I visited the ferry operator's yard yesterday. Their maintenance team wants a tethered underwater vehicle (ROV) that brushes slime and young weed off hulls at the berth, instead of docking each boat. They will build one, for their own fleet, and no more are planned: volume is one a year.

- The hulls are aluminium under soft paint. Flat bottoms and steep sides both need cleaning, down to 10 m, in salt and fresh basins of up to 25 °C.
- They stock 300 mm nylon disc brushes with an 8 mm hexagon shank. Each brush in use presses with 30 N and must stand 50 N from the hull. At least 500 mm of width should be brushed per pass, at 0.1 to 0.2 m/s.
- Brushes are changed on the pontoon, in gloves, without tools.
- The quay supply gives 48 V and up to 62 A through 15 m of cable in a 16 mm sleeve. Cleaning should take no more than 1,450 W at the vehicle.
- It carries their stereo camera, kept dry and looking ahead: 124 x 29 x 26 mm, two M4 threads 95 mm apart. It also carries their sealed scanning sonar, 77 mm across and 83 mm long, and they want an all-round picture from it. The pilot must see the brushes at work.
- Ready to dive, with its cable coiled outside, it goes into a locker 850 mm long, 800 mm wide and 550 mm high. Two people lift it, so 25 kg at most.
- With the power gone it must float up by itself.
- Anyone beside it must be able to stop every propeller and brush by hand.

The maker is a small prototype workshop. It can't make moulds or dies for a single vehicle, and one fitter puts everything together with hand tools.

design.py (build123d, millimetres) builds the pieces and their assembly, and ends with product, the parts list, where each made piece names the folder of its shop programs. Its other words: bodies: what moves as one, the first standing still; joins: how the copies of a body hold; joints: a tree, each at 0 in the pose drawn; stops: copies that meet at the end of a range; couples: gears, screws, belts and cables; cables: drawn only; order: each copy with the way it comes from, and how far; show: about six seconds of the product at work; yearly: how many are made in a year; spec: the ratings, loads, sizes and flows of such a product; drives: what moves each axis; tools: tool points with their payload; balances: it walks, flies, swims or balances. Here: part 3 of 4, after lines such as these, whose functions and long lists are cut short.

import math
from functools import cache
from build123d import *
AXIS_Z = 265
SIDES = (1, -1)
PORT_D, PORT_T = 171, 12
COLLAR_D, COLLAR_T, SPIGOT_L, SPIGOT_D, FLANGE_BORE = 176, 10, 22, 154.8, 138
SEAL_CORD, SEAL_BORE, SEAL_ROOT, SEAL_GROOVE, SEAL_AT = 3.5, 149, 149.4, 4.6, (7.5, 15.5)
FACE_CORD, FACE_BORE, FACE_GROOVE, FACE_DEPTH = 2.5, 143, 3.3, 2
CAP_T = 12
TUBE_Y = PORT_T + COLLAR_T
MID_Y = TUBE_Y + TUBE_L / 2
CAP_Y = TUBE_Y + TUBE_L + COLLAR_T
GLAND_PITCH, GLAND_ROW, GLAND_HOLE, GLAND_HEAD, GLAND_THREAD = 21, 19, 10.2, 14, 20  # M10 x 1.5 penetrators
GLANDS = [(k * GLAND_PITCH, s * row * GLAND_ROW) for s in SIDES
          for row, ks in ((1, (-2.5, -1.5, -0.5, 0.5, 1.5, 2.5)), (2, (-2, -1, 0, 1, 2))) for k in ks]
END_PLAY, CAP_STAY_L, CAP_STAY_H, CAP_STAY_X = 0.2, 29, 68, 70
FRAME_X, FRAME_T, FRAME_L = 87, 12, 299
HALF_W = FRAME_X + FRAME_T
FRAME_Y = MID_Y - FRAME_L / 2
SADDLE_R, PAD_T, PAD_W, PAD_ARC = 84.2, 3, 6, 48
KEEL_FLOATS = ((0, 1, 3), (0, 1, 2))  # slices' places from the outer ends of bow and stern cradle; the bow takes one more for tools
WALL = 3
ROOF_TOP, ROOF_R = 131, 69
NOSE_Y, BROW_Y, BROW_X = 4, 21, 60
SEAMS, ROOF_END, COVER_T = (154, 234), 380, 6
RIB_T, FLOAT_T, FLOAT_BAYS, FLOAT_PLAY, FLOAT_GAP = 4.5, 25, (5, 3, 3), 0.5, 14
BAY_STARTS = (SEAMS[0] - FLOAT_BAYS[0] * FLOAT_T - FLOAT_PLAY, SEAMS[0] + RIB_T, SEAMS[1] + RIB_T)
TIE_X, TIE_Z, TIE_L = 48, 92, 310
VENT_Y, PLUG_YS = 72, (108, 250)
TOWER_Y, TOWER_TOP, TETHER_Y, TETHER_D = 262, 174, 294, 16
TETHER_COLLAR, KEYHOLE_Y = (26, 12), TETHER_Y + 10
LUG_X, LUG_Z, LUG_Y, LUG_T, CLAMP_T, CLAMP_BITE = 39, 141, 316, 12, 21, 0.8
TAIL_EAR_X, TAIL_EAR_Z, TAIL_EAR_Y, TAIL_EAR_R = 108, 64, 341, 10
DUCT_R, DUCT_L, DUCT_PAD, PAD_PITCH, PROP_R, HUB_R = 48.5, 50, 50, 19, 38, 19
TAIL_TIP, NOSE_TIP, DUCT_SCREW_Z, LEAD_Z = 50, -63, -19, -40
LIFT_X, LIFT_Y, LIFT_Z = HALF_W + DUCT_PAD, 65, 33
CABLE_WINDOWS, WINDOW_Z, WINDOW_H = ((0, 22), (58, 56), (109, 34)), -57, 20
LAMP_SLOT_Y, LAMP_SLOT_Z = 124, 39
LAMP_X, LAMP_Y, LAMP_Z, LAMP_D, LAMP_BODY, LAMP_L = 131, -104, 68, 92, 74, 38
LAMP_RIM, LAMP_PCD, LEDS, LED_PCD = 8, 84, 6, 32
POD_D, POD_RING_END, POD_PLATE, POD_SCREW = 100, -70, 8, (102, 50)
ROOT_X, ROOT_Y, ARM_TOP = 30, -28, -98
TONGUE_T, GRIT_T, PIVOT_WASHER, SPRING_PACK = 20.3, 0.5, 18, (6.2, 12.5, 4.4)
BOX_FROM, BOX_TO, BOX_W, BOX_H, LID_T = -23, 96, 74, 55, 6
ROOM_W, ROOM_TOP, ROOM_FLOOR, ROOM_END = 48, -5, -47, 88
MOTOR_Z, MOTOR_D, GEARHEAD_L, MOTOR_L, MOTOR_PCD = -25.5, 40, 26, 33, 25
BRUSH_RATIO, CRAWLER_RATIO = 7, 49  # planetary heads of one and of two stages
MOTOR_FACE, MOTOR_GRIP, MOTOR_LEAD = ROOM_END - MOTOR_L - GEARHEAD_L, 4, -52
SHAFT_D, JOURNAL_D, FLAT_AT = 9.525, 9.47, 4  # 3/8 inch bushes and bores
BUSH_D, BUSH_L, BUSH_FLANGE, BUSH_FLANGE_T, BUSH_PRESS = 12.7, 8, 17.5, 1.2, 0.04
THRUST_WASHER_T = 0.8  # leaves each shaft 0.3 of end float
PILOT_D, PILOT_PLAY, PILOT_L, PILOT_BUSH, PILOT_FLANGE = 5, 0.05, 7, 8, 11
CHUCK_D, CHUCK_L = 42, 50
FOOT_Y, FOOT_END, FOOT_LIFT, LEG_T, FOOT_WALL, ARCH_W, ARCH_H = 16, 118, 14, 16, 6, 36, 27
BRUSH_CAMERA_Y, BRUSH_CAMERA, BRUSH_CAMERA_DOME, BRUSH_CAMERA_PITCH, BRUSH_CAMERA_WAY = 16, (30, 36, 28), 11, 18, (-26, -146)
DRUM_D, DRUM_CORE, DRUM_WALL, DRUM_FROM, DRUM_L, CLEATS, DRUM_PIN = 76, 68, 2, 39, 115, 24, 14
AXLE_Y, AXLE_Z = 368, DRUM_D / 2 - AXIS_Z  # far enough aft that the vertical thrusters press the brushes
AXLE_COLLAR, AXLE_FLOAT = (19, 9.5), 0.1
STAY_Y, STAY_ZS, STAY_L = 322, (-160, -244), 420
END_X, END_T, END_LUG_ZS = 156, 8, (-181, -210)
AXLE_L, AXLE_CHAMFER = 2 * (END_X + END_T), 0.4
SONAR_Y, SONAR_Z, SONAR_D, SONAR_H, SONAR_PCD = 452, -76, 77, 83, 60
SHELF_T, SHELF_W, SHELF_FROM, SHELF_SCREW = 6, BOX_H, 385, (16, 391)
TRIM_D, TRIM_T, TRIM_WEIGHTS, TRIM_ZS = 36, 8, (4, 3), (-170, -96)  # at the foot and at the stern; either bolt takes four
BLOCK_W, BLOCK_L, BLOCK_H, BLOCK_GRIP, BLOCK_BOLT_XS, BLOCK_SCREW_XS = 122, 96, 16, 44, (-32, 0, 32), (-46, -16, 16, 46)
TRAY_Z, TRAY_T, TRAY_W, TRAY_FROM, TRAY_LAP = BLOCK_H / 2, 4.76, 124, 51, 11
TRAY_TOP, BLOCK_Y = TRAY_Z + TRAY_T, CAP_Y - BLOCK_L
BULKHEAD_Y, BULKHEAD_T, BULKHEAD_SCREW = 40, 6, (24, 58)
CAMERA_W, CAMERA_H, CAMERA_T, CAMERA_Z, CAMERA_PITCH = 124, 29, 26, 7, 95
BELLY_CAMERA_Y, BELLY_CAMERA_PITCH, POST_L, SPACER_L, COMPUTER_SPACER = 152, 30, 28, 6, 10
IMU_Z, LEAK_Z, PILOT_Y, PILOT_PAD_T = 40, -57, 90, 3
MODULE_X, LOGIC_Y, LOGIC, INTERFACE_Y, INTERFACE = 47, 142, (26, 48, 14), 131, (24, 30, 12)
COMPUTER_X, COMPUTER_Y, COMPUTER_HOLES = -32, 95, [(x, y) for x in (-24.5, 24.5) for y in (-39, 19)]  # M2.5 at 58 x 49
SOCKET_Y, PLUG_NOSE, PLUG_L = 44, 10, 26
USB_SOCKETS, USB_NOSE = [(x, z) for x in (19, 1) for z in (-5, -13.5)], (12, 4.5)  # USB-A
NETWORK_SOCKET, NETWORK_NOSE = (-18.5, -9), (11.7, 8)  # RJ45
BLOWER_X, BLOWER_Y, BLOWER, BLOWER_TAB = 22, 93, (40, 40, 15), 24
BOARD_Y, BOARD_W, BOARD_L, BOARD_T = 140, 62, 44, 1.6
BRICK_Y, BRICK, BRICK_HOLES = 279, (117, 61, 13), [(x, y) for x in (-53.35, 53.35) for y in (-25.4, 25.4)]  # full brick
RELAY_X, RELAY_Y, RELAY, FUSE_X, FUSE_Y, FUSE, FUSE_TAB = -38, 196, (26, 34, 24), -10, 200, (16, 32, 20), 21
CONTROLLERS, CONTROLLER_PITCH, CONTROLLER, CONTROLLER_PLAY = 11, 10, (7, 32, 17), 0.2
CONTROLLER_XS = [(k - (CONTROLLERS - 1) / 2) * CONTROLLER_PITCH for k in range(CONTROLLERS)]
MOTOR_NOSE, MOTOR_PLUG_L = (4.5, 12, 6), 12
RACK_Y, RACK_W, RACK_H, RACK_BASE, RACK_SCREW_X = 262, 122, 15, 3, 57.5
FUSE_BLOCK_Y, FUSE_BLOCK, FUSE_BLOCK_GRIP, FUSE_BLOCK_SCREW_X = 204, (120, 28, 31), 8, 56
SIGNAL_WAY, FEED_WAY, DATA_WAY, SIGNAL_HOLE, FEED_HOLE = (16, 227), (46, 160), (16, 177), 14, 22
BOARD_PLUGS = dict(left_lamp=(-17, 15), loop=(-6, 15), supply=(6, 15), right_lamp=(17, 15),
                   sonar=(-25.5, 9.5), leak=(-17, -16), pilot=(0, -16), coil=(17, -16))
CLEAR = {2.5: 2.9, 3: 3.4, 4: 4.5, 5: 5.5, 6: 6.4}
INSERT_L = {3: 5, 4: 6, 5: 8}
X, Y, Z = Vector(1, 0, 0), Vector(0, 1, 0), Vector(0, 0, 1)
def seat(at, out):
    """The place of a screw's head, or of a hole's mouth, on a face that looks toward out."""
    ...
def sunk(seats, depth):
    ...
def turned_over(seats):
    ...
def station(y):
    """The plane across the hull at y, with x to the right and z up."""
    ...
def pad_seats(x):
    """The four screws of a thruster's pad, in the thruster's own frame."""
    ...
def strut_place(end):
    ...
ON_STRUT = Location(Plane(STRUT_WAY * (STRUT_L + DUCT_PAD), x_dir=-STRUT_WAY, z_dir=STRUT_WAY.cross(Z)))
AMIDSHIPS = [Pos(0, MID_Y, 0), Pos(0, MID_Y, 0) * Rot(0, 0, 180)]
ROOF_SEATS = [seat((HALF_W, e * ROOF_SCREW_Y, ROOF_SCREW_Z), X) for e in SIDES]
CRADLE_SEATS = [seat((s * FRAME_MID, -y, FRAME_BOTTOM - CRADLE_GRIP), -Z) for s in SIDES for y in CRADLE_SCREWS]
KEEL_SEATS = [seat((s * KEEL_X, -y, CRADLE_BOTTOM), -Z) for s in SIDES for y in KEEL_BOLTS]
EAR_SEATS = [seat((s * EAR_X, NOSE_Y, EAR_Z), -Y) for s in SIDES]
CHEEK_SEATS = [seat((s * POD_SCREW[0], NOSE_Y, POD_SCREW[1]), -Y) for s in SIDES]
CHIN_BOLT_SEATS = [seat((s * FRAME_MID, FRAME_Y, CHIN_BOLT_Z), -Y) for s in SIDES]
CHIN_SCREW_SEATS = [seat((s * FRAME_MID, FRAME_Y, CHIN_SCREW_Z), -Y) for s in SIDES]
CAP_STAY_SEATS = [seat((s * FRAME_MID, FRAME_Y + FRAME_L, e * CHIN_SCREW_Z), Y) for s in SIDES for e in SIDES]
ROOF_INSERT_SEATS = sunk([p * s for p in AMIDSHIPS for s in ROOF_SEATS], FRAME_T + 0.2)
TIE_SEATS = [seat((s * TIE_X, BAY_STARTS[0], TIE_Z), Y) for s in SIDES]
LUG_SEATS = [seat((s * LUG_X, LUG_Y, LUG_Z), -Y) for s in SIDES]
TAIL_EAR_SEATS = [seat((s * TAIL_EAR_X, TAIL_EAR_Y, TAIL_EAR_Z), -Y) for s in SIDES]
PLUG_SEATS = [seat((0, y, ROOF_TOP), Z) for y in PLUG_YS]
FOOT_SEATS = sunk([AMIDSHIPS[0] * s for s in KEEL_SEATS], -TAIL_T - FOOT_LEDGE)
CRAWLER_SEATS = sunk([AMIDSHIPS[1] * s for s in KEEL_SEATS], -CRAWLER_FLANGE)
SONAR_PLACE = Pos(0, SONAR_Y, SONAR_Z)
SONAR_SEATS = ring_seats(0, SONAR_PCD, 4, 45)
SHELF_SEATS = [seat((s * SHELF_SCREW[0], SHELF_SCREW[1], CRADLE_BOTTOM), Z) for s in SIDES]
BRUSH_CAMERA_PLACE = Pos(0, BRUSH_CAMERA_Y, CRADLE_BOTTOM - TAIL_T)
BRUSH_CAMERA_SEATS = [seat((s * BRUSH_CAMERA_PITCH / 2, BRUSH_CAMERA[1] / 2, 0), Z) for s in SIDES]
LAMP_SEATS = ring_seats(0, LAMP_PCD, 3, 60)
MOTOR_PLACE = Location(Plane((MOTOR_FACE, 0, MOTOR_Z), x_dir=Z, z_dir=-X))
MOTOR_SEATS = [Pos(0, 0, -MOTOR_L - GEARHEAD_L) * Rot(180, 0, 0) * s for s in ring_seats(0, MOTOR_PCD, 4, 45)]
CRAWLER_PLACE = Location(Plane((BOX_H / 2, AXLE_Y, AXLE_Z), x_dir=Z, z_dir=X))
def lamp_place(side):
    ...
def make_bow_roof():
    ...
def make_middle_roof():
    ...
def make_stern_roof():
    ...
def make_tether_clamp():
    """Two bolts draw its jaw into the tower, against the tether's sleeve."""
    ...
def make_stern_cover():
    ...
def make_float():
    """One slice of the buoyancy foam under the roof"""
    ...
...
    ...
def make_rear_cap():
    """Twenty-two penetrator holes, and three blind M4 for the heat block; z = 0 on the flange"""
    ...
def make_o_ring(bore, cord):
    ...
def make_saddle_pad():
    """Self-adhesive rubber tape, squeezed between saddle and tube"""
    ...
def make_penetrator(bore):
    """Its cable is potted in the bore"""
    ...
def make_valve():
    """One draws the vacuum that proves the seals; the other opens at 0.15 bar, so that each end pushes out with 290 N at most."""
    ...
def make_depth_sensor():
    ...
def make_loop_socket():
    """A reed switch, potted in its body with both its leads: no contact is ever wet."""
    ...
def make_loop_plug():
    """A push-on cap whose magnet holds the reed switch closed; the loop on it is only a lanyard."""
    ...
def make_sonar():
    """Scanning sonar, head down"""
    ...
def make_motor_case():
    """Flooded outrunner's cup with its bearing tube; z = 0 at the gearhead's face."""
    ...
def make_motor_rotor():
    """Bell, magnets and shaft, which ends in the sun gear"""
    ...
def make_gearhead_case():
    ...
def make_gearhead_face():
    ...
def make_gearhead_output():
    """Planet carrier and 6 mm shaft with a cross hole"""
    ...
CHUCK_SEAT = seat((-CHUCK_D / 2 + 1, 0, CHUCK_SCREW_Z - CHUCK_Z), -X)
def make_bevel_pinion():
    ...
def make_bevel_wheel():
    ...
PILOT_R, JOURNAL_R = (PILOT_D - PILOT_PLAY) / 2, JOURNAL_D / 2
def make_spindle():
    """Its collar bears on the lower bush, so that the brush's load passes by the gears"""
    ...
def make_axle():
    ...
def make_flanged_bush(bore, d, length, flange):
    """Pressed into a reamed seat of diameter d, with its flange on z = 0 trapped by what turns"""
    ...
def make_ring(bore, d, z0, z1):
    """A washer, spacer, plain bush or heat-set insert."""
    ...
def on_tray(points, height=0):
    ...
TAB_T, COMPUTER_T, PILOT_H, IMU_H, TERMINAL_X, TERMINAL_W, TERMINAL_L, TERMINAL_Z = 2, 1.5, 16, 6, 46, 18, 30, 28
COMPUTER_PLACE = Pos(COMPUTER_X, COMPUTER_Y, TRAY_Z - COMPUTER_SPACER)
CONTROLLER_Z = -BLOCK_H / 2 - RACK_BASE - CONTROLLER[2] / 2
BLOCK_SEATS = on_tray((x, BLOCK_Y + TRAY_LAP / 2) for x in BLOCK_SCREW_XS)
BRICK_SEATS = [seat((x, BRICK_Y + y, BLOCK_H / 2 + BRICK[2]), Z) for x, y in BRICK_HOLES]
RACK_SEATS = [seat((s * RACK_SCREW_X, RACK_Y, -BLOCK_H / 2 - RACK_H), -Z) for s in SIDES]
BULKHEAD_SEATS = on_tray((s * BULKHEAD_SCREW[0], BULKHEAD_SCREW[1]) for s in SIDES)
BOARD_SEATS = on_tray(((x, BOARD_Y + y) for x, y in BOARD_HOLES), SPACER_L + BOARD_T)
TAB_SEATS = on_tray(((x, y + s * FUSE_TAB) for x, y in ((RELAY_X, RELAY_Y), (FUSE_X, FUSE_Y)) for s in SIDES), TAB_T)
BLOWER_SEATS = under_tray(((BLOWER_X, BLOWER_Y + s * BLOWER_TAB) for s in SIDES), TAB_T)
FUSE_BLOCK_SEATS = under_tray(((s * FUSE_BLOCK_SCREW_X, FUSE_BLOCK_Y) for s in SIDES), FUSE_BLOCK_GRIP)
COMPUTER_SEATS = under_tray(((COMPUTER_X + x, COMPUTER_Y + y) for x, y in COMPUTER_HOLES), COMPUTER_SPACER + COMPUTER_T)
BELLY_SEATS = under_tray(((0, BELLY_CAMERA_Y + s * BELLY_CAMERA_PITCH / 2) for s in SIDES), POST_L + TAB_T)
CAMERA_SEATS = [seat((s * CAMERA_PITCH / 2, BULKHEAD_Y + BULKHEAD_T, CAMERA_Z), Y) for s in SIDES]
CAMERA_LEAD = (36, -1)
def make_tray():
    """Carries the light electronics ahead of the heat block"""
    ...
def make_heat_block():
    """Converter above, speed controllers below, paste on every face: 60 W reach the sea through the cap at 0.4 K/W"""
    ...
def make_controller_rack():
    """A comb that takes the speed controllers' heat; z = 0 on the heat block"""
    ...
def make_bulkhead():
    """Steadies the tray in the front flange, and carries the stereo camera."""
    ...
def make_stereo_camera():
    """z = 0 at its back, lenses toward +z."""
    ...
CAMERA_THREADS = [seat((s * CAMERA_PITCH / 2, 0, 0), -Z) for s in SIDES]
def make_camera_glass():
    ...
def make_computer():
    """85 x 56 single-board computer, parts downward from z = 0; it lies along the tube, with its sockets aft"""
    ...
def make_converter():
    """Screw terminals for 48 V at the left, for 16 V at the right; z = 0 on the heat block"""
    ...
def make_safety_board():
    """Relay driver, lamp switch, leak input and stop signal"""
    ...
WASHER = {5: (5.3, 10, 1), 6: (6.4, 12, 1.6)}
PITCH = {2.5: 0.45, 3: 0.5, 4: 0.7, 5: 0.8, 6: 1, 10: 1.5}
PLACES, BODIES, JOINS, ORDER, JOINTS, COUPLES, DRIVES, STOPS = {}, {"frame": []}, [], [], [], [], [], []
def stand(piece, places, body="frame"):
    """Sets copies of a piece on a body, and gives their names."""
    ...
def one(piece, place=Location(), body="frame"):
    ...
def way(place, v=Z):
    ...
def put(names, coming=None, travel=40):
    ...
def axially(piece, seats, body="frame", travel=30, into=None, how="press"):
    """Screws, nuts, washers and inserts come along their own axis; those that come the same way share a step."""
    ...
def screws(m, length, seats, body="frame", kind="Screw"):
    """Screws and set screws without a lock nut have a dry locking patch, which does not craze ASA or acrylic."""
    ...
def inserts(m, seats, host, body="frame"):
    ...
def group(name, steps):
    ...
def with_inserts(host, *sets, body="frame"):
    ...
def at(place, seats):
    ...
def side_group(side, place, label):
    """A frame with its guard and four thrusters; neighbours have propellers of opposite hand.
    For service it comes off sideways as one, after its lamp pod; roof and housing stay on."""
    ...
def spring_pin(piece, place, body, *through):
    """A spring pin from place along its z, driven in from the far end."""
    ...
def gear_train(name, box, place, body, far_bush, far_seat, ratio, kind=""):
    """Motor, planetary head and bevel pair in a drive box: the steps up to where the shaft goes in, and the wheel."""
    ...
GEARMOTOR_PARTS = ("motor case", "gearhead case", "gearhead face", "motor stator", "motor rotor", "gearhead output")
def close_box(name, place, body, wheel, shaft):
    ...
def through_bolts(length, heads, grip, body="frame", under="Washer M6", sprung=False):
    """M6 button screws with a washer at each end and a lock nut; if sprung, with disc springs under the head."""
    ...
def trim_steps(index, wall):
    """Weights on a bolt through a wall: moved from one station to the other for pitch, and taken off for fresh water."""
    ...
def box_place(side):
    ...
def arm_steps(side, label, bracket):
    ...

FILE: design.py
def crawler_group():
    box, centre = one("Crawler box", CRAWLER_PLACE), CRAWLER_PLACE * Pos(0, 0, -BOX_H / 2)
    geared, wheel = gear_train("crawler", box, CRAWLER_PLACE, "frame", "Flanged bush", Location(), CRAWLER_RATIO, "crawler ")
    axle, collar = one("Axle", centre, "crawler"), CRAWLER_PLACE * Pos(0, 0, -BOX_H - BUSH_FLANGE_T - AXLE_FLOAT - AXLE_COLLAR[1])
    steps = put(box) + inserts(4, SHELF_SEATS, box) + geared + put(axle, X, AXLE_L) + close_box("crawler", CRAWLER_PLACE, "frame", wheel, axle)
    steps += put(one("Axle collar", collar, "crawler"), -X, 150)
    steps += screws(4, 5, sunk([collar * AXLE_COLLAR_SEAT], AXLE_COLLAR[0] / 2 - JOURNAL_R - 5), "crawler", "Set screw")
    for side, label in zip(SIDES, ("Right", "Left")):
        drum_place = centre * Rot(0, 90 - 90 * side, 0) * Pos(0, 0, DRUM_FROM)
        drum, tread = (one(piece, drum_place, "crawler") for piece in ("Crawler drum", "Drum tread"))
        JOINS.append([tread, drum, "glue"])
        plate = one(f"{label} end plate")
        bushed = group(f"{label.lower()} end plate with bush",
                       put(plate) + axially("Flanged bush", [seat((side * END_X, AXLE_Y, AXLE_Z), -side * X)], travel=15, into=plate))
        steps += put(drum, side * X, 150) + spring_pin("Drum pin", drum_place * seat((0, -12, DRUM_PIN), Y), "crawler", drum, axle)
        steps += put(tread, side * X, 150)
        steps += put(one("Scraper", Pos(min(side * BOX_H / 2, side * END_X), STAY_Y, 0)), -Y) + put(bushed, side * X)
    steps += axially("Stay", [seat((STAY_L / 2, STAY_Y, z), X) for z in STAY_ZS], travel=STAY_L)
    return group("crawler", steps + axially("Lock nut M3", [seat((s * (END_X + END_T), STAY_Y, z), s * X) for s in SIDES for z in STAY_ZS],
                                            travel=55))


def taped(piece, place, onto, coming=Z):
    name = one(piece, place)
    JOINS.append([name, onto, "glue"])  # adhesive tape; heat-conducting under the speed controllers
    return name, put(name, coming, 30)


def plugged(piece, places, into):
    names = stand(piece, places)
    JOINS.extend([name, host, "press"] for name, host in zip(names, into))  # held by the socket's springs
    return put(names, Y, 12)


def tray_group():
    tray, wall, computer = one("Tray", Pos(0, 0, TRAY_Z)), one("Bulkhead"), one("Computer", COMPUTER_PLACE)
    back = BULKHEAD_Y + BULKHEAD_T
    eye = Location(Plane((0, BULKHEAD_Y, CAMERA_Z), x_dir=X, z_dir=-Y))
    front = put(wall) + put([one("Stereo camera", eye), one("Camera glass", eye)], -Y) + screws(4, 10, CAMERA_SEATS)
    for piece, z in (("Leak probe", LEAK_Z), ("Inertial unit", IMU_Z)):
        front += taped(piece, Location(Plane((0, back, z), x_dir=X, z_dir=Y)), wall, Y)[1]
    steps = put(tray) + axially("Grommet", on_tray([SIGNAL_WAY]), travel=10) + axially("Feed grommet", on_tray([FEED_WAY, DATA_WAY]), travel=10)
    steps += axially("Spacer M2.5", sunk(COMPUTER_SEATS, COMPUTER_SPACER + COMPUTER_T)) + put(computer, -Z) + screws(2.5, 16, COMPUTER_SEATS)
    steps += plugged("USB plug", [COMPUTER_PLACE * Pos(x, SOCKET_Y, z) for x, z in USB_SOCKETS], [computer] * len(USB_SOCKETS))
    steps += plugged("Network plug", [COMPUTER_PLACE * Pos(NETWORK_SOCKET[0], SOCKET_Y, NETWORK_SOCKET[1])], [computer])
    steps += put(one("Fuse block", Pos(0, FUSE_BLOCK_Y, TRAY_Z)), -Z) + axially("Screw M3x12", FUSE_BLOCK_SEATS, travel=45)
    steps += put(one("Blower", Pos(BLOWER_X, BLOWER_Y, TRAY_Z) * Rot(0, 180, 0)), -Z) + screws(3, 6, BLOWER_SEATS)
    steps += axially("Camera post", sunk(BELLY_SEATS, POST_L + TAB_T))
    steps += put(one("Belly camera", Pos(0, BELLY_CAMERA_Y, TRAY_Z - POST_L)), -Z) + screws(3, 35, BELLY_SEATS)
    steps += put([one("Relay", Pos(RELAY_X, RELAY_Y, TRAY_TOP)), one("Fuse holder", Pos(FUSE_X, FUSE_Y, TRAY_TOP))], Z)
    steps += screws(3, 6, TAB_SEATS)
    steps += axially("Spacer M3", sunk(BOARD_SEATS, SPACER_L + BOARD_T))
    steps += put(one("Safety board", Pos(0, BOARD_Y, TRAY_TOP + SPACER_L)), Z) + screws(3, 12, BOARD_SEATS)
    steps += put(group("bulkhead with camera", front), -Y) + axially("Tapping screw 2.9x13", BULKHEAD_SEATS, travel=18)
    for piece, x, y in (("Logic converter", -MODULE_X, LOGIC_Y), ("Tether interface", MODULE_X, INTERFACE_Y)):
        steps += taped(piece, Pos(x, y, TRAY_TOP), tray)[1]
    pad, step = taped("Damping pad", Pos(0, PILOT_Y, TRAY_TOP), tray)
    return group("tray", steps + step + taped("Autopilot", Pos(0, PILOT_Y, TRAY_TOP + PILOT_PAD_T), pad)[1])


def power_steps():
    """The heat block on the cap, and what it cools."""
    rack = one("Controller rack", Pos(0, RACK_Y, -BLOCK_H / 2) * Rot(180, 0, 0))
    steps = put(one("Heat block"), -Y) + axially("Screw M4x50", BLOCK_BOLT_SEATS, travel=BLOCK_L + 10)
    steps += put(one("Converter", Pos(0, BRICK_Y, BLOCK_H / 2)), Z) + screws(3, 18, BRICK_SEATS) + put(rack, -Z) + screws(3, 20, RACK_SEATS)
    controllers = [taped("Speed controller", Pos(x, RACK_Y, CONTROLLER_Z), rack, -Z) for x in CONTROLLER_XS]
    sockets = [Pos(x, RACK_Y + CONTROLLER[1] / 2, CONTROLLER_Z) for x in CONTROLLER_XS]
    return steps + [step for _, (step,) in controllers] + plugged("Motor plug", sockets, [name for name, _ in controllers])


def gland(k, row):
    return k * GLAND_PITCH, row * GLAND_ROW


# The lower rows take the motors; the upper ones the tether's three cores, the lamps, and these
DEPTH_GLAND, CAMERA_GLAND, SONAR_GLAND, LOOP_GLAND = (gland(k, 1) for k in (-1.5, -0.5, 0.5, 1.5))
FITTINGS = {DEPTH_GLAND: "Depth sensor", gland(-2.5, 1): "Vacuum valve", gland(2.5, 1): "Relief valve"}
MINUS_GLAND, PLUS_GLAND, DATA_GLAND, LAMP_GLAND = (gland(k, 2) for k in (-1, 0, 1, 2))


def housing_group():
    tube = one("Tube", Pos(0, TUBE_Y, 0) * Rot(-90, 0, 0))
    cap = put(one("Rear cap", CAP_PLACE)) + axially("Penetrator seal", sunk(GLAND_SEATS, -0.6), travel=10)
    cap += put([one(FITTINGS.get(spot, "Penetrator"), s) for spot, s in zip(GLANDS, GLAND_SEATS)], Y)
    cap += axially("Thin nut M10", turned_over(sunk(GLAND_SEATS, CAP_T)), travel=14)
    cap += power_steps() + put(tray_group(), Z, 100) + screws(3, 10, BLOCK_SEATS)
    steps = put(tube)
    for label, place in (("front", PORT_PLACE), ("rear", CAP_PLACE)):
        flange, seals = one("Flange", place), stand("Radial seal", [place * Pos(0, 0, -COLLAR_T - z) for z in SEAL_AT])
        JOINS.extend([ring, part, "press"] for ring in seals
                     for part in (flange, tube))  # squeezed 20%; the cowl and the cap stays hold the flanges
        sealed = put(flange) + put(seals, way(place, -Z)) + put(one("Face seal", place * Pos(0, 0, -FACE_DEPTH / 2)), way(place), 10)
        steps += put(group(f"{label} flange with seals", sealed), way(place))
    steps += put(group("rear cap with tray", cap), Y, 340) + screws(3, 20, at(CAP_PLACE, sunk(RIM_SEATS, -CAP_T)))
    return group("housing", steps + put(one("Port", PORT_PLACE), -Y)
                 + screws(3, 20, at(PORT_PLACE, sunk(RIM_SEATS, -PORT_T)), kind="Button screw"))


def pad_step(y, up, onto):
    return taped("Saddle pad", Location(Plane((0, y, 0), x_dir=up * Z, z_dir=Y)), onto, -up * Z)[1]


def float_place(side, y):
    return Location(Plane((0, y + (side > 0) * FLOAT_T, 0), x_dir=side * X, z_dir=-side * Y))

def roof_group():
    bow, middle, stern = (one(f"{where} roof") for where in ("Bow", "Middle", "Stern"))
    steps = put(with_inserts(bow, (5, EAR_SEATS + TIE_SEATS), (4, [s for s in ROOF_INSERT_SEATS if s.position.Y < MID_Y]))) + put(middle, Y)
    steps += put(with_inserts(stern, (4, [s for s in ROOF_INSERT_SEATS if s.position.Y > MID_Y])), Y)
    sockets = stand("Loop socket", PLUG_SEATS)
    for socket, plug in zip(sockets, stand("Loop plug", PLUG_SEATS)):
        steps += put([socket, plug], Z)
    steps += axially("Thin nut M10", turned_over(sunk(PLUG_SEATS, WALL)), travel=14)
    steps += put(one("Tether collar", Pos(0, TETHER_Y, ROOF_TOP - WALL)), -Z)
    for side in SIDES:
        for start, count in zip(BAY_STARTS, FLOAT_BAYS):
            for k in range(count):
                slab = one("Float", float_place(side, start + FLOAT_PLAY / 2 + k * FLOAT_T))
                steps.append({"put": [slab], "path": [[-side * 26, 0, -30], [0, 0, -90]]})
    ends = [Pos(0, FRAME_Y + FRAME_L - BAY_STARTS[0], 0) * s for s in TIE_SEATS]
    steps += axially("Tie rod", sunk(TIE_SEATS, INSERT_L[5] - TIE_L), travel=TIE_L + 60) + axially("Washer M5", ends, travel=20)
    steps += axially("Lock nut M5", sunk(ends, -WASHER[5][2]), travel=20)
    return group("roof", steps + pad_step(FRAME_Y, 1, bow) + pad_step(FRAME_Y + FRAME_L - PAD_W, 1, stern))


def lamp_steps(side, label):
    place, index = lamp_place(side), SIDES.index(side)
    pod = with_inserts(one(f"{label} lamp pod"), (3, at(place, sunk(LAMP_SEATS, LAMP_RIM))))
    steps = put(pod, Z, 130) + screws(5, 16, sunk([EAR_SEATS[index]], -POD_PLATE), kind="Button screw")
    steps += screws(4, 12, sunk([CHEEK_SEATS[index]], -POD_PLATE))
    steps += put([one(piece, place) for piece in ("Lamp body", "Lamp reflector", "Lamp lens")], -Y, 50)
    return steps + screws(3, 12, at(place, LAMP_SEATS), kind="Button screw")


def build_up():
    """The steps from the first side to the brushes."""
    right, left = (side_group(side, place, label) for side, place, label in zip(SIDES, AMIDSHIPS, ("right", "left")))
    cradles = stand("Cradle", AMIDSHIPS)
    sills = [p * s for p in AMIDSHIPS for s in CRADLE_SEATS]
    fore, aft = (with_inserts(cradle, (5, at(place, KEEL_SEATS))) for cradle, place in zip(cradles, AMIDSHIPS))
    steps = put(right) + put(fore, -Z) + put(aft, -Z) + screws(4, 16, [s for s in sills if s.position.X > 0]) + put(left, Z, 60)
    steps += screws(4, 16, [s for s in sills if s.position.X < 0])
    bracket = one("Arm bracket")
    keel = put(bracket) + put(one("Brush camera", BRUSH_CAMERA_PLACE), -Z) + screws(3, 12, at(BRUSH_CAMERA_PLACE, sunk(BRUSH_CAMERA_SEATS, -6)))
    steps += put(group("arm bracket with camera", keel), -Z, 60) + put(group("foot with weights", put(one("Foot")) + trim_steps(0, FOOT_WALL)), -Z, 100)
    steps += axially("Screw M5x35", FOOT_SEATS, travel=145)
    steps += put(crawler_group(), -Z, 60) + screws(5, 16, CRAWLER_SEATS)
    steps += put(one("Sonar bracket"), Z) + screws(4, 12, sunk(SHELF_SEATS, -SHELF_T)) + trim_steps(1, SHELF_T)
    steps += put(one("Sonar", SONAR_PLACE), -Z) + screws(3, 12, at(SONAR_PLACE, sunk(SONAR_SEATS, -SHELF_T)))
    for cradle, place, slots in zip(cradles, AMIDSHIPS, KEEL_FLOATS):
        for k in slots:
            steps += taped("Keel float", place * Location(station(PAD_W + 1.5 - FRAME_L / 2 + (k + 1) * FLOAT_T)), cradle)[1]
    steps += pad_step(FRAME_Y, -1, cradles[0]) + pad_step(FRAME_Y + FRAME_L - PAD_W, -1, cradles[1])
    steps += put(housing_group(), Z, 200) + put(stand("Cap stay", [Location(), Rot(0, 180, 0)]), Y, 35) + screws(4, 35, sunk(CAP_STAY_SEATS, -CAP_STAY_L))
    steps += put(roof_group(), Z, 100) + screws(4, 18, [p * s for p in AMIDSHIPS for s in ROOF_SEATS])
    steps += put(with_inserts(one("Front cowl"), (4, CHEEK_SEATS)), -Y, 80)
    steps += screws(5, 25, sunk(CHIN_BOLT_SEATS, NOSE_Y - FRAME_Y), kind="Button screw") + screws(4, 20, sunk(CHIN_SCREW_SEATS, -14))
    cover = one("Stern cover")
    slices = [step for side in SIDES for step in taped("Float", float_place(side, ROOF_END - FLOAT_T), cover, -Y)[1]]
    steps += put(group("stern cover with floats", put(cover) + slices), Y)
    steps += through_bolts(60, turned_over(sunk(TAIL_EAR_SEATS, ROOF_END + COVER_T - TAIL_EAR_Y)), ROOF_END + COVER_T - TAIL_EAR_Y)
    steps += put(one("Tether clamp"), Y, 60) + through_bolts(45, turned_over(sunk(LUG_SEATS, LUG_T + CLAMP_T)), LUG_T + CLAMP_T)
    for side, label in zip(SIDES, ("right", "left")):
        steps += lamp_steps(side, label.capitalize()) + arm_steps(side, label, bracket)
    ORDER.extend(steps)


build_up()


# ---------------------------------------------------------------- cables inside the shells

# Outside cables are laid in their ways before the housing closes; each penetrator then goes into the cap from outside, and its
# leads get their plug's body inside. For service the contacts unclip again, and the cable comes out with its unit.
BEND = 3.15  # radius of a bend, in diameters
MOTOR_CABLE, BRUSH_CABLE, LAMP_CABLE, TETHER_CORE, FEED_WIRE, POWER_LEAD, LEAD, SIGNAL_WIRE = 6, 5, 4.5, 6, 7, 3, 2.5, 1.5
LANES = {"brush": (62, -68), "bow": (68, -62), "fore": (75, -62), "aft": (75, -54), "stern": (82, -58),
         "lamp": (83.5, LAMP_SLOT_Z), "camera": (-56, -71.5)}
MOTOR_GLANDS = {"brush": (0.5, -1), "bow": (1, -2), "aft": (1.5, -1), "fore": (2, -2), "stern": (2.5, -1)}
INSIDE_Y, TURN_Y, ROOF_LANE_Z = CAP_Y + CAP_T - GLAND_THREAD, CAP_Y + CAP_T + GLAND_HEAD + 20, 96
BOARD_TOP, PILOT_TOP, BRICK_TOP = TRAY_TOP + SPACER_L + BOARD_T, TRAY_TOP + PILOT_PAD_T + PILOT_H, BLOCK_H / 2 + BRICK[2]


def cable(d, colour, corners, first="frame", carried=0):
    """Straight runs with a round bend at each corner; the first points may be carried by another body."""
    corners = [Vector(c) + AXIS_Z * Z for c in corners]
    ways = [(b - a).normalized() for a, b in zip(corners, corners[1:])]
    through = [(corners[0], ways[0])]
    for corner, a, b in zip(corners[1:], ways, ways[1:]):
        half = math.radians(a.get_angle(b)) / 2
        reach = BEND * d * math.tan(half)
        middle = corner + (b - a).normalized() * BEND * d * (1 / math.cos(half) - 1)
        through += [(corner - a * reach, a), *([(middle, (a + b).normalized())] if half > 0.5 else []), (corner + b * reach, b)]
    through.append((corners[-1], ways[-1]))
    return {"d": d, "finish": f"{colour} rubber",
            "through": [[first if k < carried else "frame", p, v] for k, (p, v) in enumerate(through)]}


def along(spot, y):
    return spot[0], y, spot[1]


def round_stern(lane, spot, turn):
    """From a lane, round the stern and in through a penetrator."""
    return [along(lane, TURN_Y + turn), along(spot, TURN_Y + turn)]


def to_controller(k, row):
    """From a penetrator to the plug of the speed controller ahead of it."""
    socket_at, tail = (2 * k * CONTROLLER_PITCH, CONTROLLER_Z), RACK_Y + CONTROLLER[1] / 2 + MOTOR_PLUG_L
    return [along(gland(k, row), INSIDE_Y - 11), along(socket_at, tail + 11), along(socket_at, tail)]


def plug(name):
    return BOARD_PLUGS[name][0], BOARD_Y + BOARD_PLUGS[name][1], BOARD_TOP


def down_to(end, z):
    return [(end[0], end[1], z), end]


def hop(start, end, z):
    """Up from one module, across at the height z, and down into another."""
    return down_to(start, z)[::-1] + down_to(end, z)


def motor_lead(place):
    return [(place * MOTOR_PLACE * Pos(x, 0, MOTOR_LEAD)).position for x in (MOTOR_D / 2, MOTOR_D / 2 + 24, MOTOR_D / 2 + 46)]


def side_cables(side):
    def handed(corners):
        return [(side * x, y, z) for x, y, z in corners]

    def aft(name, turn):
        return round_stern(LANES[name], gland(*MOTOR_GLANDS[name]), turn) + to_controller(*MOTOR_GLANDS[name])

    runs = []
    for name, end, turn in (("fore", -1, 8), ("aft", 1, 0)):
        y, z = MID_Y + end * LIFT_Y, LIFT_Z + LEAD_Z
        runs.append([(LIFT_X - HUB_R + 7, y, z), (HALF_W + 14, y, z), (HALF_W + 14, y, LANES[name][1]), along(LANES[name], y), *aft(name, turn)])
    for name, end, turn in (("bow", -1, 0), ("stern", 1, 8)):
        nose, y = AMIDSHIPS[0] * strut_place(end) * ON_STRUT, MID_Y + end * CABLE_WINDOWS[2][0]
        runs.append([*(tuple((nose * Pos(x, 0, LEAD_Z)).position) for x in (HUB_R - 7, HUB_R + 22)),
                     (LIFT_X - 8, y, LANES[name][1]), along(LANES[name], y), *aft(name, turn)])
    cables = [cable(MOTOR_CABLE, "black", handed(run)) for run in runs]
    start, _, top = motor_lead(box_place(1))
    loop = [tuple(start), tuple(top), (LIFT_X + 20, ROOT_Y, -63), (HALF_W + 32, 54, -62), (LANES["brush"][0] + 6, 54, -63), along(LANES["brush"], 90)]
    cables.append(cable(BRUSH_CABLE, "black", handed(loop + aft("brush", 16)), "right wrist" if side > 0 else "left wrist", 2))
    lamp = [(LAMP_X, LAMP_Y + LAMP_L, LAMP_Z), (LAMP_X, 24, LAMP_Z), (HALF_W + 22, 46, LAMP_SLOT_Z), along(LANES["lamp"], 46),
            *round_stern(LANES["lamp"], LAMP_GLAND, 0), along(LAMP_GLAND, BLOCK_Y + 20), (34, RELAY_Y + 20, 42)]
    return cables + [cable(LAMP_CABLE, "black", handed(lamp) + down_to(plug("right_lamp" if side > 0 else "left_lamp"), 42))]


def outside_cables():
    start, out, _ = motor_lead(CRAWLER_PLACE)
    sleeve, floor = ROOF_TOP - WALL - TETHER_COLLAR[1] + 2, TETHER_D / 2 - AXIS_Z + 0.5
    eye, (way_x, way_z) = BRUSH_CAMERA_Y + BRUSH_CAMERA[1], BRUSH_CAMERA_WAY
    terminal_aft, fuse_aft = BRICK_Y + TERMINAL_L / 2, FUSE_Y + FUSE[1] / 2

    def core(x, y, z, spot, turn):
        return [(x, TETHER_Y + y, sleeve), (x, TETHER_Y + y, z), *round_stern((x, z), spot, turn)]

    runs = [
        (BRUSH_CABLE, "black", [start, out, *round_stern((40, -72), gland(0, -2), -3), *to_controller(0, -2)]),
        (LAMP_CABLE, "black", [(0, SONAR_Y, SONAR_Z), (0, SONAR_Y, -20), along(SONAR_GLAND, TURN_Y + 40), along(SONAR_GLAND, INSIDE_Y)]),
        (LAMP_CABLE, "black", [(0, eye, way_z), (0, eye + 14, way_z), (way_x, FOOT_END - 24, way_z), (way_x, MID_Y + 28, way_z), (way_x, MID_Y + 28, -100),
                               along(LANES["camera"], MID_Y + 52), *round_stern(LANES["camera"], CAMERA_GLAND, 24), along(CAMERA_GLAND, INSIDE_Y)]),
        # the tether's sleeve, of which the first metre of 15 is drawn, and its three jacketed cores
        (TETHER_D, "black", [(0, TETHER_Y, sleeve), (0, TETHER_Y, 197), (15, 398, 197), (125, 428, -110), (270, 428, floor), (420, 428, floor)]),
        (TETHER_CORE, "red", [*core(3.1, -2, ROOF_LANE_Z, PLUS_GLAND, 0), along(PLUS_GLAND, BRICK_Y), (FUSE_X, fuse_aft + 24, TERMINAL_Z),
                              (FUSE_X, fuse_aft, TERMINAL_Z)]),
        (TETHER_CORE, "black", [*core(-3.1, -2, ROOF_LANE_Z, MINUS_GLAND, 0), along(MINUS_GLAND, INSIDE_Y - 12), (-TERMINAL_X, terminal_aft, TERMINAL_Z)]),
        (LAMP_CABLE, "blue", [*core(0, 3, ROOF_LANE_Z + 6, DATA_GLAND, 8), along(DATA_GLAND, INSIDE_Y)]),
    ]
    # the two reed switches in series, and the lanyard between their caps
    (fore, aft), reed, cap = PLUG_YS, ROOF_TOP - 12, ROOF_TOP + 50
    runs.append((LEAD, "red", hop((-2, fore, reed), (-2, aft, reed), ROOF_LANE_Z + 8)))
    for colour, y, s in zip(("red", "black"), PLUG_YS, SIDES):
        lane, spot = (9, ROOF_LANE_Z + 2 - 1.5 * s), (LOOP_GLAND[0] + 1.4 * s, LOOP_GLAND[1])
        runs.append((LEAD, colour, [(2, y, reed), (2, y, lane[1]), along(lane, y + 24), *round_stern(lane, spot, 16 - 2 * s), along(spot, INSIDE_Y)]))
        runs.append((4, colour, [(-2.1 * s, y, cap + z) for y, z in ((fore, 0), (fore, 14), (fore + 28, 32), (fore + 76, 4), (aft, 20), (aft, 0))]))
    return [cable(*run) for run in runs]


def pair(corners, aside=X, d=LEAD):
    """A red and a black lead side by side."""
    return [(d, colour, [Vector(c) + aside * s * (d + 0.1) / 2 for c in corners]) for colour, s in zip(("red", "black"), SIDES)]


def power_leads():
    """48 V by way of fuse and contactor to the converter; 16 V by way of the fuse block to the speed controllers."""
    fore, front, (way_x, way_y) = BRICK_Y - TERMINAL_L / 2, RACK_Y - CONTROLLER[1] / 2, FEED_WAY
    fuses_fore, fuses_aft = (FUSE_BLOCK_Y + s * FUSE_BLOCK[1] / 2 for s in (-1, 1))
    logic_aft, logic_top = LOGIC_Y + LOGIC[1] / 2, TRAY_TOP + LOGIC[2]
    runs = [
        (TETHER_CORE, "red", [(FUSE_X - FUSE[0] / 2, FUSE_Y, TERMINAL_Z), (RELAY_X + RELAY[0] / 2, FUSE_Y, TERMINAL_Z)]),
        (TETHER_CORE, "red", [(4 - TERMINAL_X, RELAY_Y + RELAY[1] / 2, TERMINAL_Z), (4 - TERMINAL_X, fore, TERMINAL_Z)]),
        *pair([(way_x, fore, TERMINAL_Z), (way_x, way_y, TERMINAL_Z), (way_x, way_y, -18), (way_x, fuses_fore, -18)], d=FEED_WIRE),
        (LEAD, "red", [(FUSE_X, FUSE_Y - FUSE[1] / 2, TERMINAL_Z), (FUSE_X, logic_aft + 7, TERMINAL_Z), (-30, logic_aft + 7, 22), (-40, logic_aft, 22)]),
        (LEAD, "black", [(-7 - TERMINAL_X, fore, TERMINAL_Z), (-7 - TERMINAL_X, logic_aft, 22)]),  # these two feed the logic converter
        *pair([*down_to((-MODULE_X + 6, LOGIC_Y, logic_top), 36)[::-1], (-4, LOGIC_Y, 36), *down_to(plug("supply"), 36)], Y - X / 2),  # 16 V
        *pair(hop((RELAY_X, RELAY_Y - 10, TRAY_TOP + RELAY[2]), plug("coil"), 51), X),
        *pair(hop((-MODULE_X + 4, LOGIC_Y - 18, logic_top), (-32, PILOT_Y, PILOT_TOP), 41), X),  # 5 V
        *pair(hop((-MODULE_X, LOGIC_Y - 8, logic_top), (MODULE_X, LOGIC_Y - 8, TRAY_TOP + INTERFACE[2]), 35), Y),
    ]
    for x in CONTROLLER_XS:
        runs += pair([(x, front, CONTROLLER_Z + 1), (x, fuses_aft, CONTROLLER_Z + 1)], Z, POWER_LEAD)
    return [cable(*run) for run in runs]


def signal_leads():
    back, front, interface_top = BULKHEAD_Y + BULKHEAD_T, RACK_Y - CONTROLLER[1] / 2, TRAY_TOP + INTERFACE[2]
    usb = [(COMPUTER_PLACE * Pos(x, SOCKET_Y + PLUG_L, z)).position for x, z in (*USB_SOCKETS, NETWORK_SOCKET)]
    header_x, header_z = COMPUTER_X + 24.5, COMPUTER_PLACE.position.Z - 10

    def over_brick(spot, shift=0):
        x, z = spot[0] + shift, spot[1]
        return [(x, INSIDE_Y, z), (x, INSIDE_Y - 4, z), (x, INSIDE_Y - 12, BRICK_TOP + 3), (x, BLOCK_Y + 16, BRICK_TOP + 3)]

    def through_tray(dx, dy, high, low):
        return [(DATA_WAY[0] + dx, DATA_WAY[1] + dy, z) for z in (high, low)]

    def to_socket(k, dx, dy, high):
        return [*through_tray(dx, dy, high, usb[k].Z), (usb[k].X, DATA_WAY[1] + dy, usb[k].Z), usb[k]]

    def to_header(y, z):
        return [(DATA_WAY[0], y, z), *down_to((header_x, y, header_z), z)]

    runs = []
    for k, x in enumerate(CONTROLLER_XS):  # the pulse leads, bundled three by four
        dx, dy = 1.7 * (k // 3 - 1.5), 1.7 * (k % 3 - 1)
        way_x, way_y = SIGNAL_WAY[0] + dx, SIGNAL_WAY[1] + dy
        runs.append((SIGNAL_WIRE, "white", [(x, front, -13), (x, way_y + 5, -13), (way_x, way_y, -2), (way_x, way_y, 58 + dy),
                                            *down_to((way_x, PILOT_Y + 12 - dy, PILOT_TOP), 58 + dy)]))
    runs += [
        *pair([*over_brick(LOOP_GLAND), (30, RELAY_Y + 20, 24), (8, RELAY_Y - 6, 32), *down_to(plug("loop"), 40)]),
        *pair([*over_brick(SONAR_GLAND, -0.8), (3, BLOCK_Y, 24), (3, RELAY_Y - 12, 40), *down_to(plug("sonar"), 46)], X, SIGNAL_WIRE),
        (SIGNAL_WIRE, "grey", [*over_brick(SONAR_GLAND, 1.6), (7, BLOCK_Y, 24), (7, RELAY_Y + 10, 20),
                               *through_tray(-6, -4, 18, -36), *to_header(84, -36)]),
        (LEAD, "grey", [*over_brick(CAMERA_GLAND), (1, BLOCK_Y, 20), (1, RELAY_Y, 24), *to_socket(2, -4, 5, 24)]),
        (SIGNAL_WIRE, "grey", [*over_brick(DEPTH_GLAND), (-21.5, BLOCK_Y - 10, 40), (-21.5, RELAY_Y - 10, 55),
                               *down_to((-10, PILOT_Y + 12, PILOT_TOP), 55)]),
        (SIGNAL_WIRE, "grey", hop((26, BRICK_Y - 20, BRICK_TOP), (26, PILOT_Y + 12, PILOT_TOP), 54)),  # the converter's current and voltage
        (LEAD, "blue", [along(DATA_GLAND, INSIDE_Y), along(DATA_GLAND, BLOCK_Y + 20), (24, RELAY_Y + 10, 36),
                        *down_to((MODULE_X, INTERFACE_Y + 11, interface_top), 38)]),  # the tether's pair
        (LEAD, "blue", [*down_to((MODULE_X - 8, INTERFACE_Y + 11, interface_top), 33)[::-1], *to_socket(4, 6, 3, 33)]),  # Ethernet
        (LEAD, "grey", [*down_to((32, PILOT_Y + 12, PILOT_TOP), 43)[::-1], (28, BOARD_Y, 41), *to_socket(0, 4, -1, 28)]),  # USB
        *pair([*down_to((-MODULE_X + 6, LOGIC_Y + 18, TRAY_TOP + LOGIC[2]), 37)[::-1], *through_tray(1, -6, 30, -22), *to_header(100, -22)], Y - X),  # 5 V
        *pair([(header_x + 3.5, BLOWER_Y - 16, -5), (BLOWER_X - BLOWER[0] / 2, BLOWER_Y - 16, -5)], Y, SIGNAL_WIRE),
        (LEAD, "grey", hop(plug("pilot"), (0, PILOT_Y + 12, PILOT_TOP), 41)),
        (LEAD, "grey", [(0, back + IMU_H, IMU_Z), *down_to((0, PILOT_Y - 12, PILOT_TOP), IMU_Z)]),
        (LEAD, "grey", [along(CAMERA_LEAD, BULKHEAD_Y), along(CAMERA_LEAD, back + 8), (28, back + 26, usb[3].Z), (28, DATA_WAY[1] + 9, usb[3].Z),
                        (usb[3].X, DATA_WAY[1] + 9, usb[3].Z), usb[3]]),
        (LEAD, "grey", [(0, BELLY_CAMERA_Y + 11, -29), (0, DATA_WAY[1], -29), (usb[1].X, DATA_WAY[1], usb[1].Z), usb[1]]),
        (SIGNAL_WIRE, "white", [(8, back + 4, LEAK_Z), (20, DATA_WAY[1] - 20, LEAK_Z), *through_tray(1, 5, 39, -40)[::-1], *down_to(plug("leak"), 41)]),
    ]
    return [cable(*run) for run in runs]


# ---------------------------------------------------------------- what is made and what is bought

PRINTED = ["Bow roof", "Middle roof", "Stern roof", "Tether clamp", "Stern cover", "Front cowl", "Side frame",
           "Cradle", "Guard", "Thruster bracket", "Right lamp pod", "Left lamp pod", "Arm spacer",
           "Arm bracket", "Right motor box", "Left motor box", "Box lid", "Foot", "Crawler box", "Crawler drum",
           "Scraper", "Right end plate", "Left end plate", "Bulkhead", "Cap stay", "Sonar bracket"]
BLACK, STAINLESS, ALUMINIUM = "#28282a plastic", "stainless steel 316", "aluminium 6061-T6"
THRUSTER = "underwater thruster, flooded brushless motor 16 V 390 W, 76 mm propeller"
GEARMOTORS = {kind: f"flooded brushless motor 16 V 470 rpm/V with planetary gearbox {ratio}:1"
              for kind, ratio in (("", BRUSH_RATIO), ("crawler ", CRAWLER_RATIO))}
GEAR_STEEL = "stainless steel 17-4 PH, hardened to 44 HRC, in waterproof grease"
LAMP, BRUSH = "sealed LED lamp 16 V 10 W", "disc brush 300 mm, nylon tufts, 8 mm hexagon shank"
CHUCK, CAMERA = "keyless chuck 10 mm, 3/8 inch arbor bore", "stereo depth camera, USB 5 V 3 W"
LOOP = "potted reed stop switch 100 V 1 A, M10 x 1.5, with magnet cap and lanyard"
STANDARDS = {"Screw": "ISO4762", "Button screw": "ISO7380", "Set screw": "ISO4026", "Tapping screw": "TAPPING",
             "Washer": "ISO7089", "Lock nut": "ISO10511", "Thin nut": "ISO4035"}


def made(piece, material, finish):
    return {piece: {"folder": piece.lower().replace(" ", "_"), "material": material, "finish": finish}}


def bought(name, finish, grams, material=None, threads=None):
    return {"bought": name, "finish": finish, "grams": grams, **({"material": material} if material else {}),
            **({"threads": threads} if threads else {})}


def threads(seats, d, depth, male=False):
    return [{"male": male, "d": d, "pitch": PITCH[d], "from": s.position, "to": (s * Pos(0, 0, -depth)).position} for s in seats]


def stainless(name):
    return {"bought": name, "material": STAINLESS, "finish": "stainless steel"}


def fitting(name, finish, grams):
    return bought(name, finish, grams, ALUMINIUM, threads([Location()], 10, GLAND_THREAD, True))


def gearmotor(kind, name):
    parts = (("dark grey paint", 40, ALUMINIUM, threads(MOTOR_SEATS, 3, 5)), ("black paint", 60), ("aluminium", 15),
             ("copper", 75), ("stainless steel", 65), ("stainless steel", 75 if kind else 50))
    return {(kind + piece).capitalize(): bought(name, *rest) for piece, rest in zip(GEARMOTOR_PARTS, parts)}


PIECES = {
    **{name: entry for piece in PRINTED for name, entry in made(piece, "ASA", BLACK).items()},
    **made("Float", "foam", "#d8d8d2 plastic"),  # rigid closed-cell polyurethane of 100 kg/m3, which bears 1 MPa
    **made("Keel float", "foam", "#d8d8d2 plastic"),
    **made("Port", "acrylic", "clear"),
    **made("Tube", "acrylic", "clear"),
    **made("Flange", ALUMINIUM, "#2a2a2e anodised aluminium"),
    **made("Rear cap", ALUMINIUM, "#2a2a2e anodised aluminium"),
    **made("Tray", ALUMINIUM, "aluminium"),
    **made("Arm plate", ALUMINIUM, "#2a2a2e anodised aluminium"),
    **made("Heat block", ALUMINIUM, "aluminium"),
    **made("Controller rack", ALUMINIUM, "aluminium"),
    **made("Safety board", "FR4", "green plastic"),
    **made("Spindle", STAINLESS, "stainless steel"),
    **made("Axle", STAINLESS, "stainless steel"),
    "Thruster duct": bought(THRUSTER, BLACK, 135, "PC", threads(pad_seats(DUCT_PAD), 3, 6)),
    "Thruster base": bought(THRUSTER, BLACK, 55, "PC"),
    "Thruster stator": bought(THRUSTER, "copper", 75),
    "Thruster bush": bought(THRUSTER, "#e0d8b0 plastic", 0.3, "acetal (POM)"),
    "Thruster rotor": bought(THRUSTER, "stainless steel", 65),
    "Right-hand propeller": bought(THRUSTER, "#3c6ec8 plastic", 12, "PC"),
    "Left-hand propeller": bought(THRUSTER, "#3c6ec8 plastic", 12, "PC"),
    "Duct screw": bought(THRUSTER, "stainless steel", 0.6, STAINLESS),
    **{piece: entry for kind, name in GEARMOTORS.items() for piece, entry in gearmotor(kind, name).items()},
    "Bevel pinion": bought(f"bevel gear, module 1.25, 16 teeth, bore 6 with cross hole, {GEAR_STEEL}", "stainless steel", 16),
    "Bevel wheel": bought(f"bevel gear, module 1.25, 32 teeth, bore 3/8 inch with cross hole, {GEAR_STEEL}", "stainless steel", 48),
    "Drum tread": bought("ribbed rubber roller sleeve 68 x 76, cut to 115", "black rubber", 85, "rubber CR"),
    "Axle collar": bought("shaft collar 3/8 inch", "stainless steel", 16, STAINLESS,
                          threads([AXLE_COLLAR_SEAT], 4, (AXLE_COLLAR[0] - SHAFT_D) / 2)),
    "Trim weight": bought("ballast disc 36 x 8 with a 6.4 hole", "dark grey paint", 63, STAINLESS),
    "Flanged bush": bought("flanged polymer bush 3/8 x 1/2 inch", "dark grey plastic", 1, "acetal (POM)"),
    "Pilot bush": bought("flanged bronze bush 5 x 8 x 5", "brass", 2, "phosphor bronze"),
    "Thrust washer": bought(f"polymer thrust washer 3/8 inch x 18 x {THRUST_WASHER_T}", "dark grey plastic", 0.3, "acetal (POM)"),
    "Friction washer": bought("stainless friction washer 6.4 x 20 x 0.5, carbide grit on both faces", "dark grey paint", 1.1, STAINLESS),
    "Pivot washer": bought("large washer ISO 7093 6.4 x 18 x 1.6, blackened", "dark grey paint", 2.8, STAINLESS),
    "Disc spring pack": bought("six disc springs 12.5 x 6.2 x 0.7, in three opposed pairs", "stainless steel", 3, "stainless spring steel 301"),
    "Chuck": bought(CHUCK, BLACK, 150, None, threads([CHUCK_SEAT], 5, CHUCK_D / 2 - 1 - SHAFT_D / 2)),
    "Chuck lock ring": bought(CHUCK, "#b8241e plastic", 2, "PA6"),
    "Brush shank": bought(BRUSH, "stainless steel", 33, STAINLESS),
    "Brush disc": bought(BRUSH, BLACK, 305, "PP"),
    "Bristles": bought(BRUSH, "#d0281e plastic", 180, "PA6"),
    "Lamp body": bought(LAMP, "aluminium", 170, ALUMINIUM),
    "Lamp reflector": bought(LAMP, "white plastic", 25, "PC"),
    "Lamp lens": bought(LAMP, "clear", 30, "PC"),
    "Sonar": bought("scanning sonar 16 V 5 W, sealed", BLACK, 510, None, threads(SONAR_SEATS, 3, 8)),
    "Tether collar": bought("cable stop for a 16 mm sleeve, potted to the tether's strength fibres", BLACK, 6, "acetal (POM)"),
    "Saddle pad": bought("self-adhesive rubber tape 6 x 3", "black rubber", 1, "rubber EPDM"),
    "Radial seal": {"bought": f"ORING {SEAL_BORE}x{SEAL_CORD}", "material": "rubber NBR"},
    "Face seal": {"bought": f"ORING {FACE_BORE}x{FACE_CORD}", "material": "rubber NBR"},
    "Penetrator seal": {"bought": "ORING 12x1.5", "material": "rubber NBR"},
    "Penetrator": fitting("potted cable gland M10 x 1.5 for cables to 6 mm", "#b8241e anodised aluminium", 9),
    "Vacuum valve": fitting("vacuum valve M10 x 1.5 with cap", "#b8241e anodised aluminium", 12),
    "Relief valve": fitting("pressure relief valve 0.15 bar, M10 x 1.5", "#b8241e anodised aluminium", 12),
    "Depth sensor": fitting("pressure sensor 30 bar, I2C 3.3 V, M10 x 1.5", "#b8241e anodised aluminium", 12),
    "Loop socket": bought(LOOP, "#b8241e anodised aluminium", 12, ALUMINIUM, threads([Location()], 10, 12, True)),
    "Loop plug": bought(LOOP, BLACK, 10),
    "Stereo camera": bought(CAMERA, "aluminium", 110, None, threads(CAMERA_THREADS, 4, 5)),
    "Camera glass": bought(CAMERA, "#30343a plastic", 6),
    "Brush camera": bought("sealed dome camera, 150 degrees, USB 5 V 1 W", BLACK, 55, None, threads(BRUSH_CAMERA_SEATS, 3, 7)),
    "Belly camera": bought("wide-angle camera, USB 5 V 1 W", BLACK, 18),
    "Computer": bought("single-board computer 85 x 56, 5 V 8 W", "green plastic", 55),
    "Autopilot": bought("autopilot 5 V 2 W, 14 pulse outputs", "dark grey plastic", 38),
    "Damping pad": bought("double-sided foam damping pad 3 mm", "grey rubber", 2, "foam"),
    "Inertial unit": bought("inertial sensor module 3.3 V", "blue plastic", 5),
    "Leak probe": bought("sponge leak sensor", "blue plastic", 1),
    "Speed controller": bought("reversible brushless speed controller 7 to 26 V 30 A, with current limit and motor socket", "blue plastic", 16),
    "Motor plug": bought("keyed three-pole plug 30 A, contacts unclip", "#d8b820 plastic", 2, "PA6"),
    "USB plug": bought("USB-A plug", "black plastic", 4),
    "Network plug": bought("RJ45 plug with boot", "blue plastic", 4),
    "Converter": bought("full-brick DC-DC converter 48 V to 16 V 120 A, 97% efficient, with current monitor and thermal cut-out", "dark grey plastic", 300),
    "Logic converter": bought("fused dual DC-DC converter 48 V to 5 V 5 A and 16 V 3 A", "dark grey plastic", 40),
    "Tether interface": bought("two-wire Ethernet interface 5 V 2 W", "green plastic", 15),
    "Relay": bought("DC contactor 60 V 60 A, coil 90 ohm for 12 to 16 V", "black plastic", 55),
    "Fuse holder": bought("fuse holder with 50 A 58 V low-profile cartridge fuse", "black plastic", 20),
    "Fuse block": bought("fuse block 32 V 150 A with negative bus and screw terminals, eleven blade fuses", "black plastic", 130),
    "Blower": bought("blower fan 40 x 15, 5 V 0.5 W", "black plastic", 14),
    "Grommet": bought("rubber grommet for a 14 mm hole in 5 mm plate", "black rubber", 0.4, "rubber EPDM"),
    "Feed grommet": bought("rubber grommet for a 22 mm hole in 5 mm plate", "black rubber", 0.7, "rubber EPDM"),
    "Spacer M2.5": bought("nylon spacer 2.7 x 5 x 10", "white plastic", 0.15, "PA6"),
    "Spacer M3": bought("nylon spacer 3.2 x 6 x 6", "white plastic", 0.2, "PA6"),
    "Camera post": bought("nylon spacer 3.2 x 6 x 28", "white plastic", 0.65, "PA6"),
    "Tie rod": stainless(f"ROD M5x{TIE_L}"),
    "Stay": stainless(f"ROD M3x{STAY_L}"),
    "Stop pin": bought("slotted spring pin ISO 8752 3 x 32", "stainless steel", 1.1, "stainless spring steel 301"),
    "Drum pin": bought("slotted spring pin ISO 8752 3 x 24", "stainless steel", 0.8, "stainless spring steel 301"),
    "Pinion pin": bought("slotted spring pin ISO 8752 2.5 x 14", "stainless steel", 0.3, "stainless spring steel 301"),
    "Wheel pin": bought("slotted spring pin ISO 8752 3 x 20", "stainless steel", 0.7, "stainless spring steel 301"),
    **{f"Insert M{m}": {"bought": f"INSERT M{m}x{length}"} for m, length in INSERT_L.items()},
    **{piece: stainless(f"{STANDARDS[kind]} {size}") for piece in PLACES for kind, _, size in [piece.rpartition(" ")] if kind in STANDARDS},
}


def copies(piece, shape):
    return [place * shape for place in PLACES[piece]]


if __name__ == "__main__":
    assembly = Compound(children=[
        *copies("Bow roof", make_bow_roof()),  # Bow roof
        *copies("Middle roof", make_middle_roof()),  # Middle roof
        *copies("Stern roof", make_stern_roof()),  # Stern roof
        *copies("Tether clamp", make_tether_clamp()),  # Tether clamp
        *copies("Stern cover", make_stern_cover()),  # Stern cover
        *copies("Front cowl", make_front_cowl()),  # Front cowl
        *copies("Side frame", make_side_frame()),  # Side frame
        *copies("Cradle", make_cradle()),  # Cradle
        *copies("Guard", make_guard()),  # Guard
        *copies("Thruster bracket", make_thruster_bracket()),  # Thruster bracket
        *copies("Right lamp pod", make_right_lamp_pod()),  # Right lamp pod
        *copies("Left lamp pod", make_left_lamp_pod()),  # Left lamp pod
        *copies("Arm plate", make_arm_plate()),  # Arm plate
        *copies("Arm spacer", make_arm_spacer()),  # Arm spacer
        *copies("Arm bracket", make_arm_bracket()),  # Arm bracket
        *copies("Right motor box", make_right_motor_box()),  # Right motor box
        *copies("Left motor box", make_left_motor_box()),  # Left motor box
        *copies("Box lid", make_box_lid()),  # Box lid
        *copies("Foot", make_foot()),  # Foot
        *copies("Crawler box", make_crawler_box()),  # Crawler box
        *copies("Crawler drum", make_crawler_drum()),  # Crawler drum
        *copies("Scraper", make_scraper()),  # Scraper
        *copies("Right end plate", make_right_end_plate()),  # Right end plate
        *copies("Left end plate", make_left_end_plate()),  # Left end plate
        *copies("Bulkhead", make_bulkhead()),  # Bulkhead

        *copies("Cap stay", make_cap_stay()),  # Cap stay
        *copies("Sonar bracket", make_sonar_bracket()),  # Sonar bracket
        *copies("Float", make_float()),  # Float
        *copies("Keel float", make_keel_float()),  # Keel float
        *copies("Port", make_port()),  # Port
        *copies("Tube", make_tube()),  # Tube
        *copies("Flange", make_flange()),  # Flange
        *copies("Rear cap", make_rear_cap()),  # Rear cap
        *copies("Tray", make_tray()),  # Tray
        *copies("Heat block", make_heat_block()),  # Heat block
        *copies("Controller rack", make_controller_rack()),  # Controller rack
        *copies("Safety board", make_safety_board()),  # Safety board
        *copies("Spindle", make_spindle()),  # Spindle
        *copies("Axle", make_axle()),  # Axle
        *copies("Thruster duct", make_thruster_duct()),  # Thruster duct
        *copies("Thruster base", make_thruster_base()),  # Thruster base
        *copies("Thruster bush", make_thruster_bush()),  # Thruster bush
        *copies("Thruster rotor", make_thruster_rotor()),  # Thruster rotor
        *copies("Right-hand propeller", make_right_hand_propeller()),  # Right-hand propeller
        *copies("Left-hand propeller", make_left_hand_propeller()),  # Left-hand propeller
        *copies("Duct screw", make_duct_screw()),  # Duct screw
        *copies("Motor case", make_motor_case()),  # Motor case
        *copies("Motor rotor", make_motor_rotor()),  # Motor rotor
        *copies("Gearhead case", make_gearhead_case()),  # Gearhead case
        *copies("Gearhead face", make_gearhead_face()),  # Gearhead face
        *copies("Gearhead output", make_gearhead_output()),  # Gearhead output
        *copies("Crawler motor case", make_motor_case()),  # Crawler motor case
        *copies("Crawler motor stator", make_stator()),  # Crawler motor stator
        *copies("Crawler motor rotor", make_motor_rotor()),  # Crawler motor rotor
        *copies("Crawler gearhead case", make_gearhead_case()),  # Crawler gearhead case
        *copies("Crawler gearhead face", make_gearhead_face()),  # Crawler gearhead face
        *copies("Crawler gearhead output", make_gearhead_output()),  # Crawler gearhead output
        *copies("Drum tread", make_drum_tread()),  # Drum tread
        *copies("Axle collar", make_axle_collar()),  # Axle collar
        *copies("Bevel pinion", make_bevel_pinion()),  # Bevel pinion
        *copies("Bevel wheel", make_bevel_wheel()),  # Bevel wheel
        *copies("Flanged bush", make_flanged_bush(SHAFT_D, BUSH_D, BUSH_L, BUSH_FLANGE)),  # Flanged bush
        *copies("Chuck", make_chuck()),  # Chuck
        *copies("Chuck lock ring", make_chuck_lock_ring()),  # Chuck lock ring
        *copies("Brush disc", make_brush_disc()),  # Brush disc
        *copies("Bristles", make_bristles()),  # Bristles
        *copies("Lamp body", make_lamp_body()),  # Lamp body
        *copies("Lamp reflector", make_lamp_reflector()),  # Lamp reflector
        *copies("Lamp lens", make_lamp_lens()),  # Lamp lens
        *copies("Sonar", make_sonar()),  # Sonar
        *copies("Saddle pad", make_saddle_pad()),  # Saddle pad
        *copies("Vacuum valve", make_valve()),  # Vacuum valve
        *copies("Relief valve", make_valve()),  # Relief valve
        *copies("Depth sensor", make_depth_sensor()),  # Depth sensor
        *copies("Loop socket", make_loop_socket()),  # Loop socket
        *copies("Loop plug", make_loop_plug()),  # Loop plug
        *copies("Stereo camera", make_stereo_camera()),  # Stereo camera
        *copies("Camera glass", make_camera_glass()),  # Camera glass
        *copies("Computer", make_computer()),  # Computer
        *copies("Converter", make_converter()),  # Converter
        *copies("Thruster stator", make_stator()),  # Thruster stator
        *copies("Motor stator", make_stator()),  # Motor stator
        *copies("Radial seal", make_o_ring(SEAL_BORE, SEAL_CORD)),  # Radial seal
        *copies("Face seal", make_o_ring(FACE_BORE, FACE_CORD)),  # Face seal
        *copies("Penetrator seal", make_o_ring(12, 1.5)),  # Penetrator seal
        *copies("Penetrator", make_penetrator(MOTOR_CABLE + 0.2)),  # Penetrator
        *copies("Pilot bush", make_flanged_bush(PILOT_D, PILOT_BUSH, -ROOM_TOP, PILOT_FLANGE)),  # Pilot bush
        *copies("Thrust washer", make_ring(SHAFT_D + 0.1, 18, 0, THRUST_WASHER_T)),  # Thrust washer
        *copies("Pivot washer", make_ring(CLEAR[6], PIVOT_WASHER, 0, WASHER[6][2])),  # Pivot washer
        *copies("Disc spring pack", make_ring(*SPRING_PACK[:2], 0, SPRING_PACK[2])),  # Disc spring pack
        *copies("Trim weight", make_ring(CLEAR[6], TRIM_D, 0, TRIM_T)),  # Trim weight
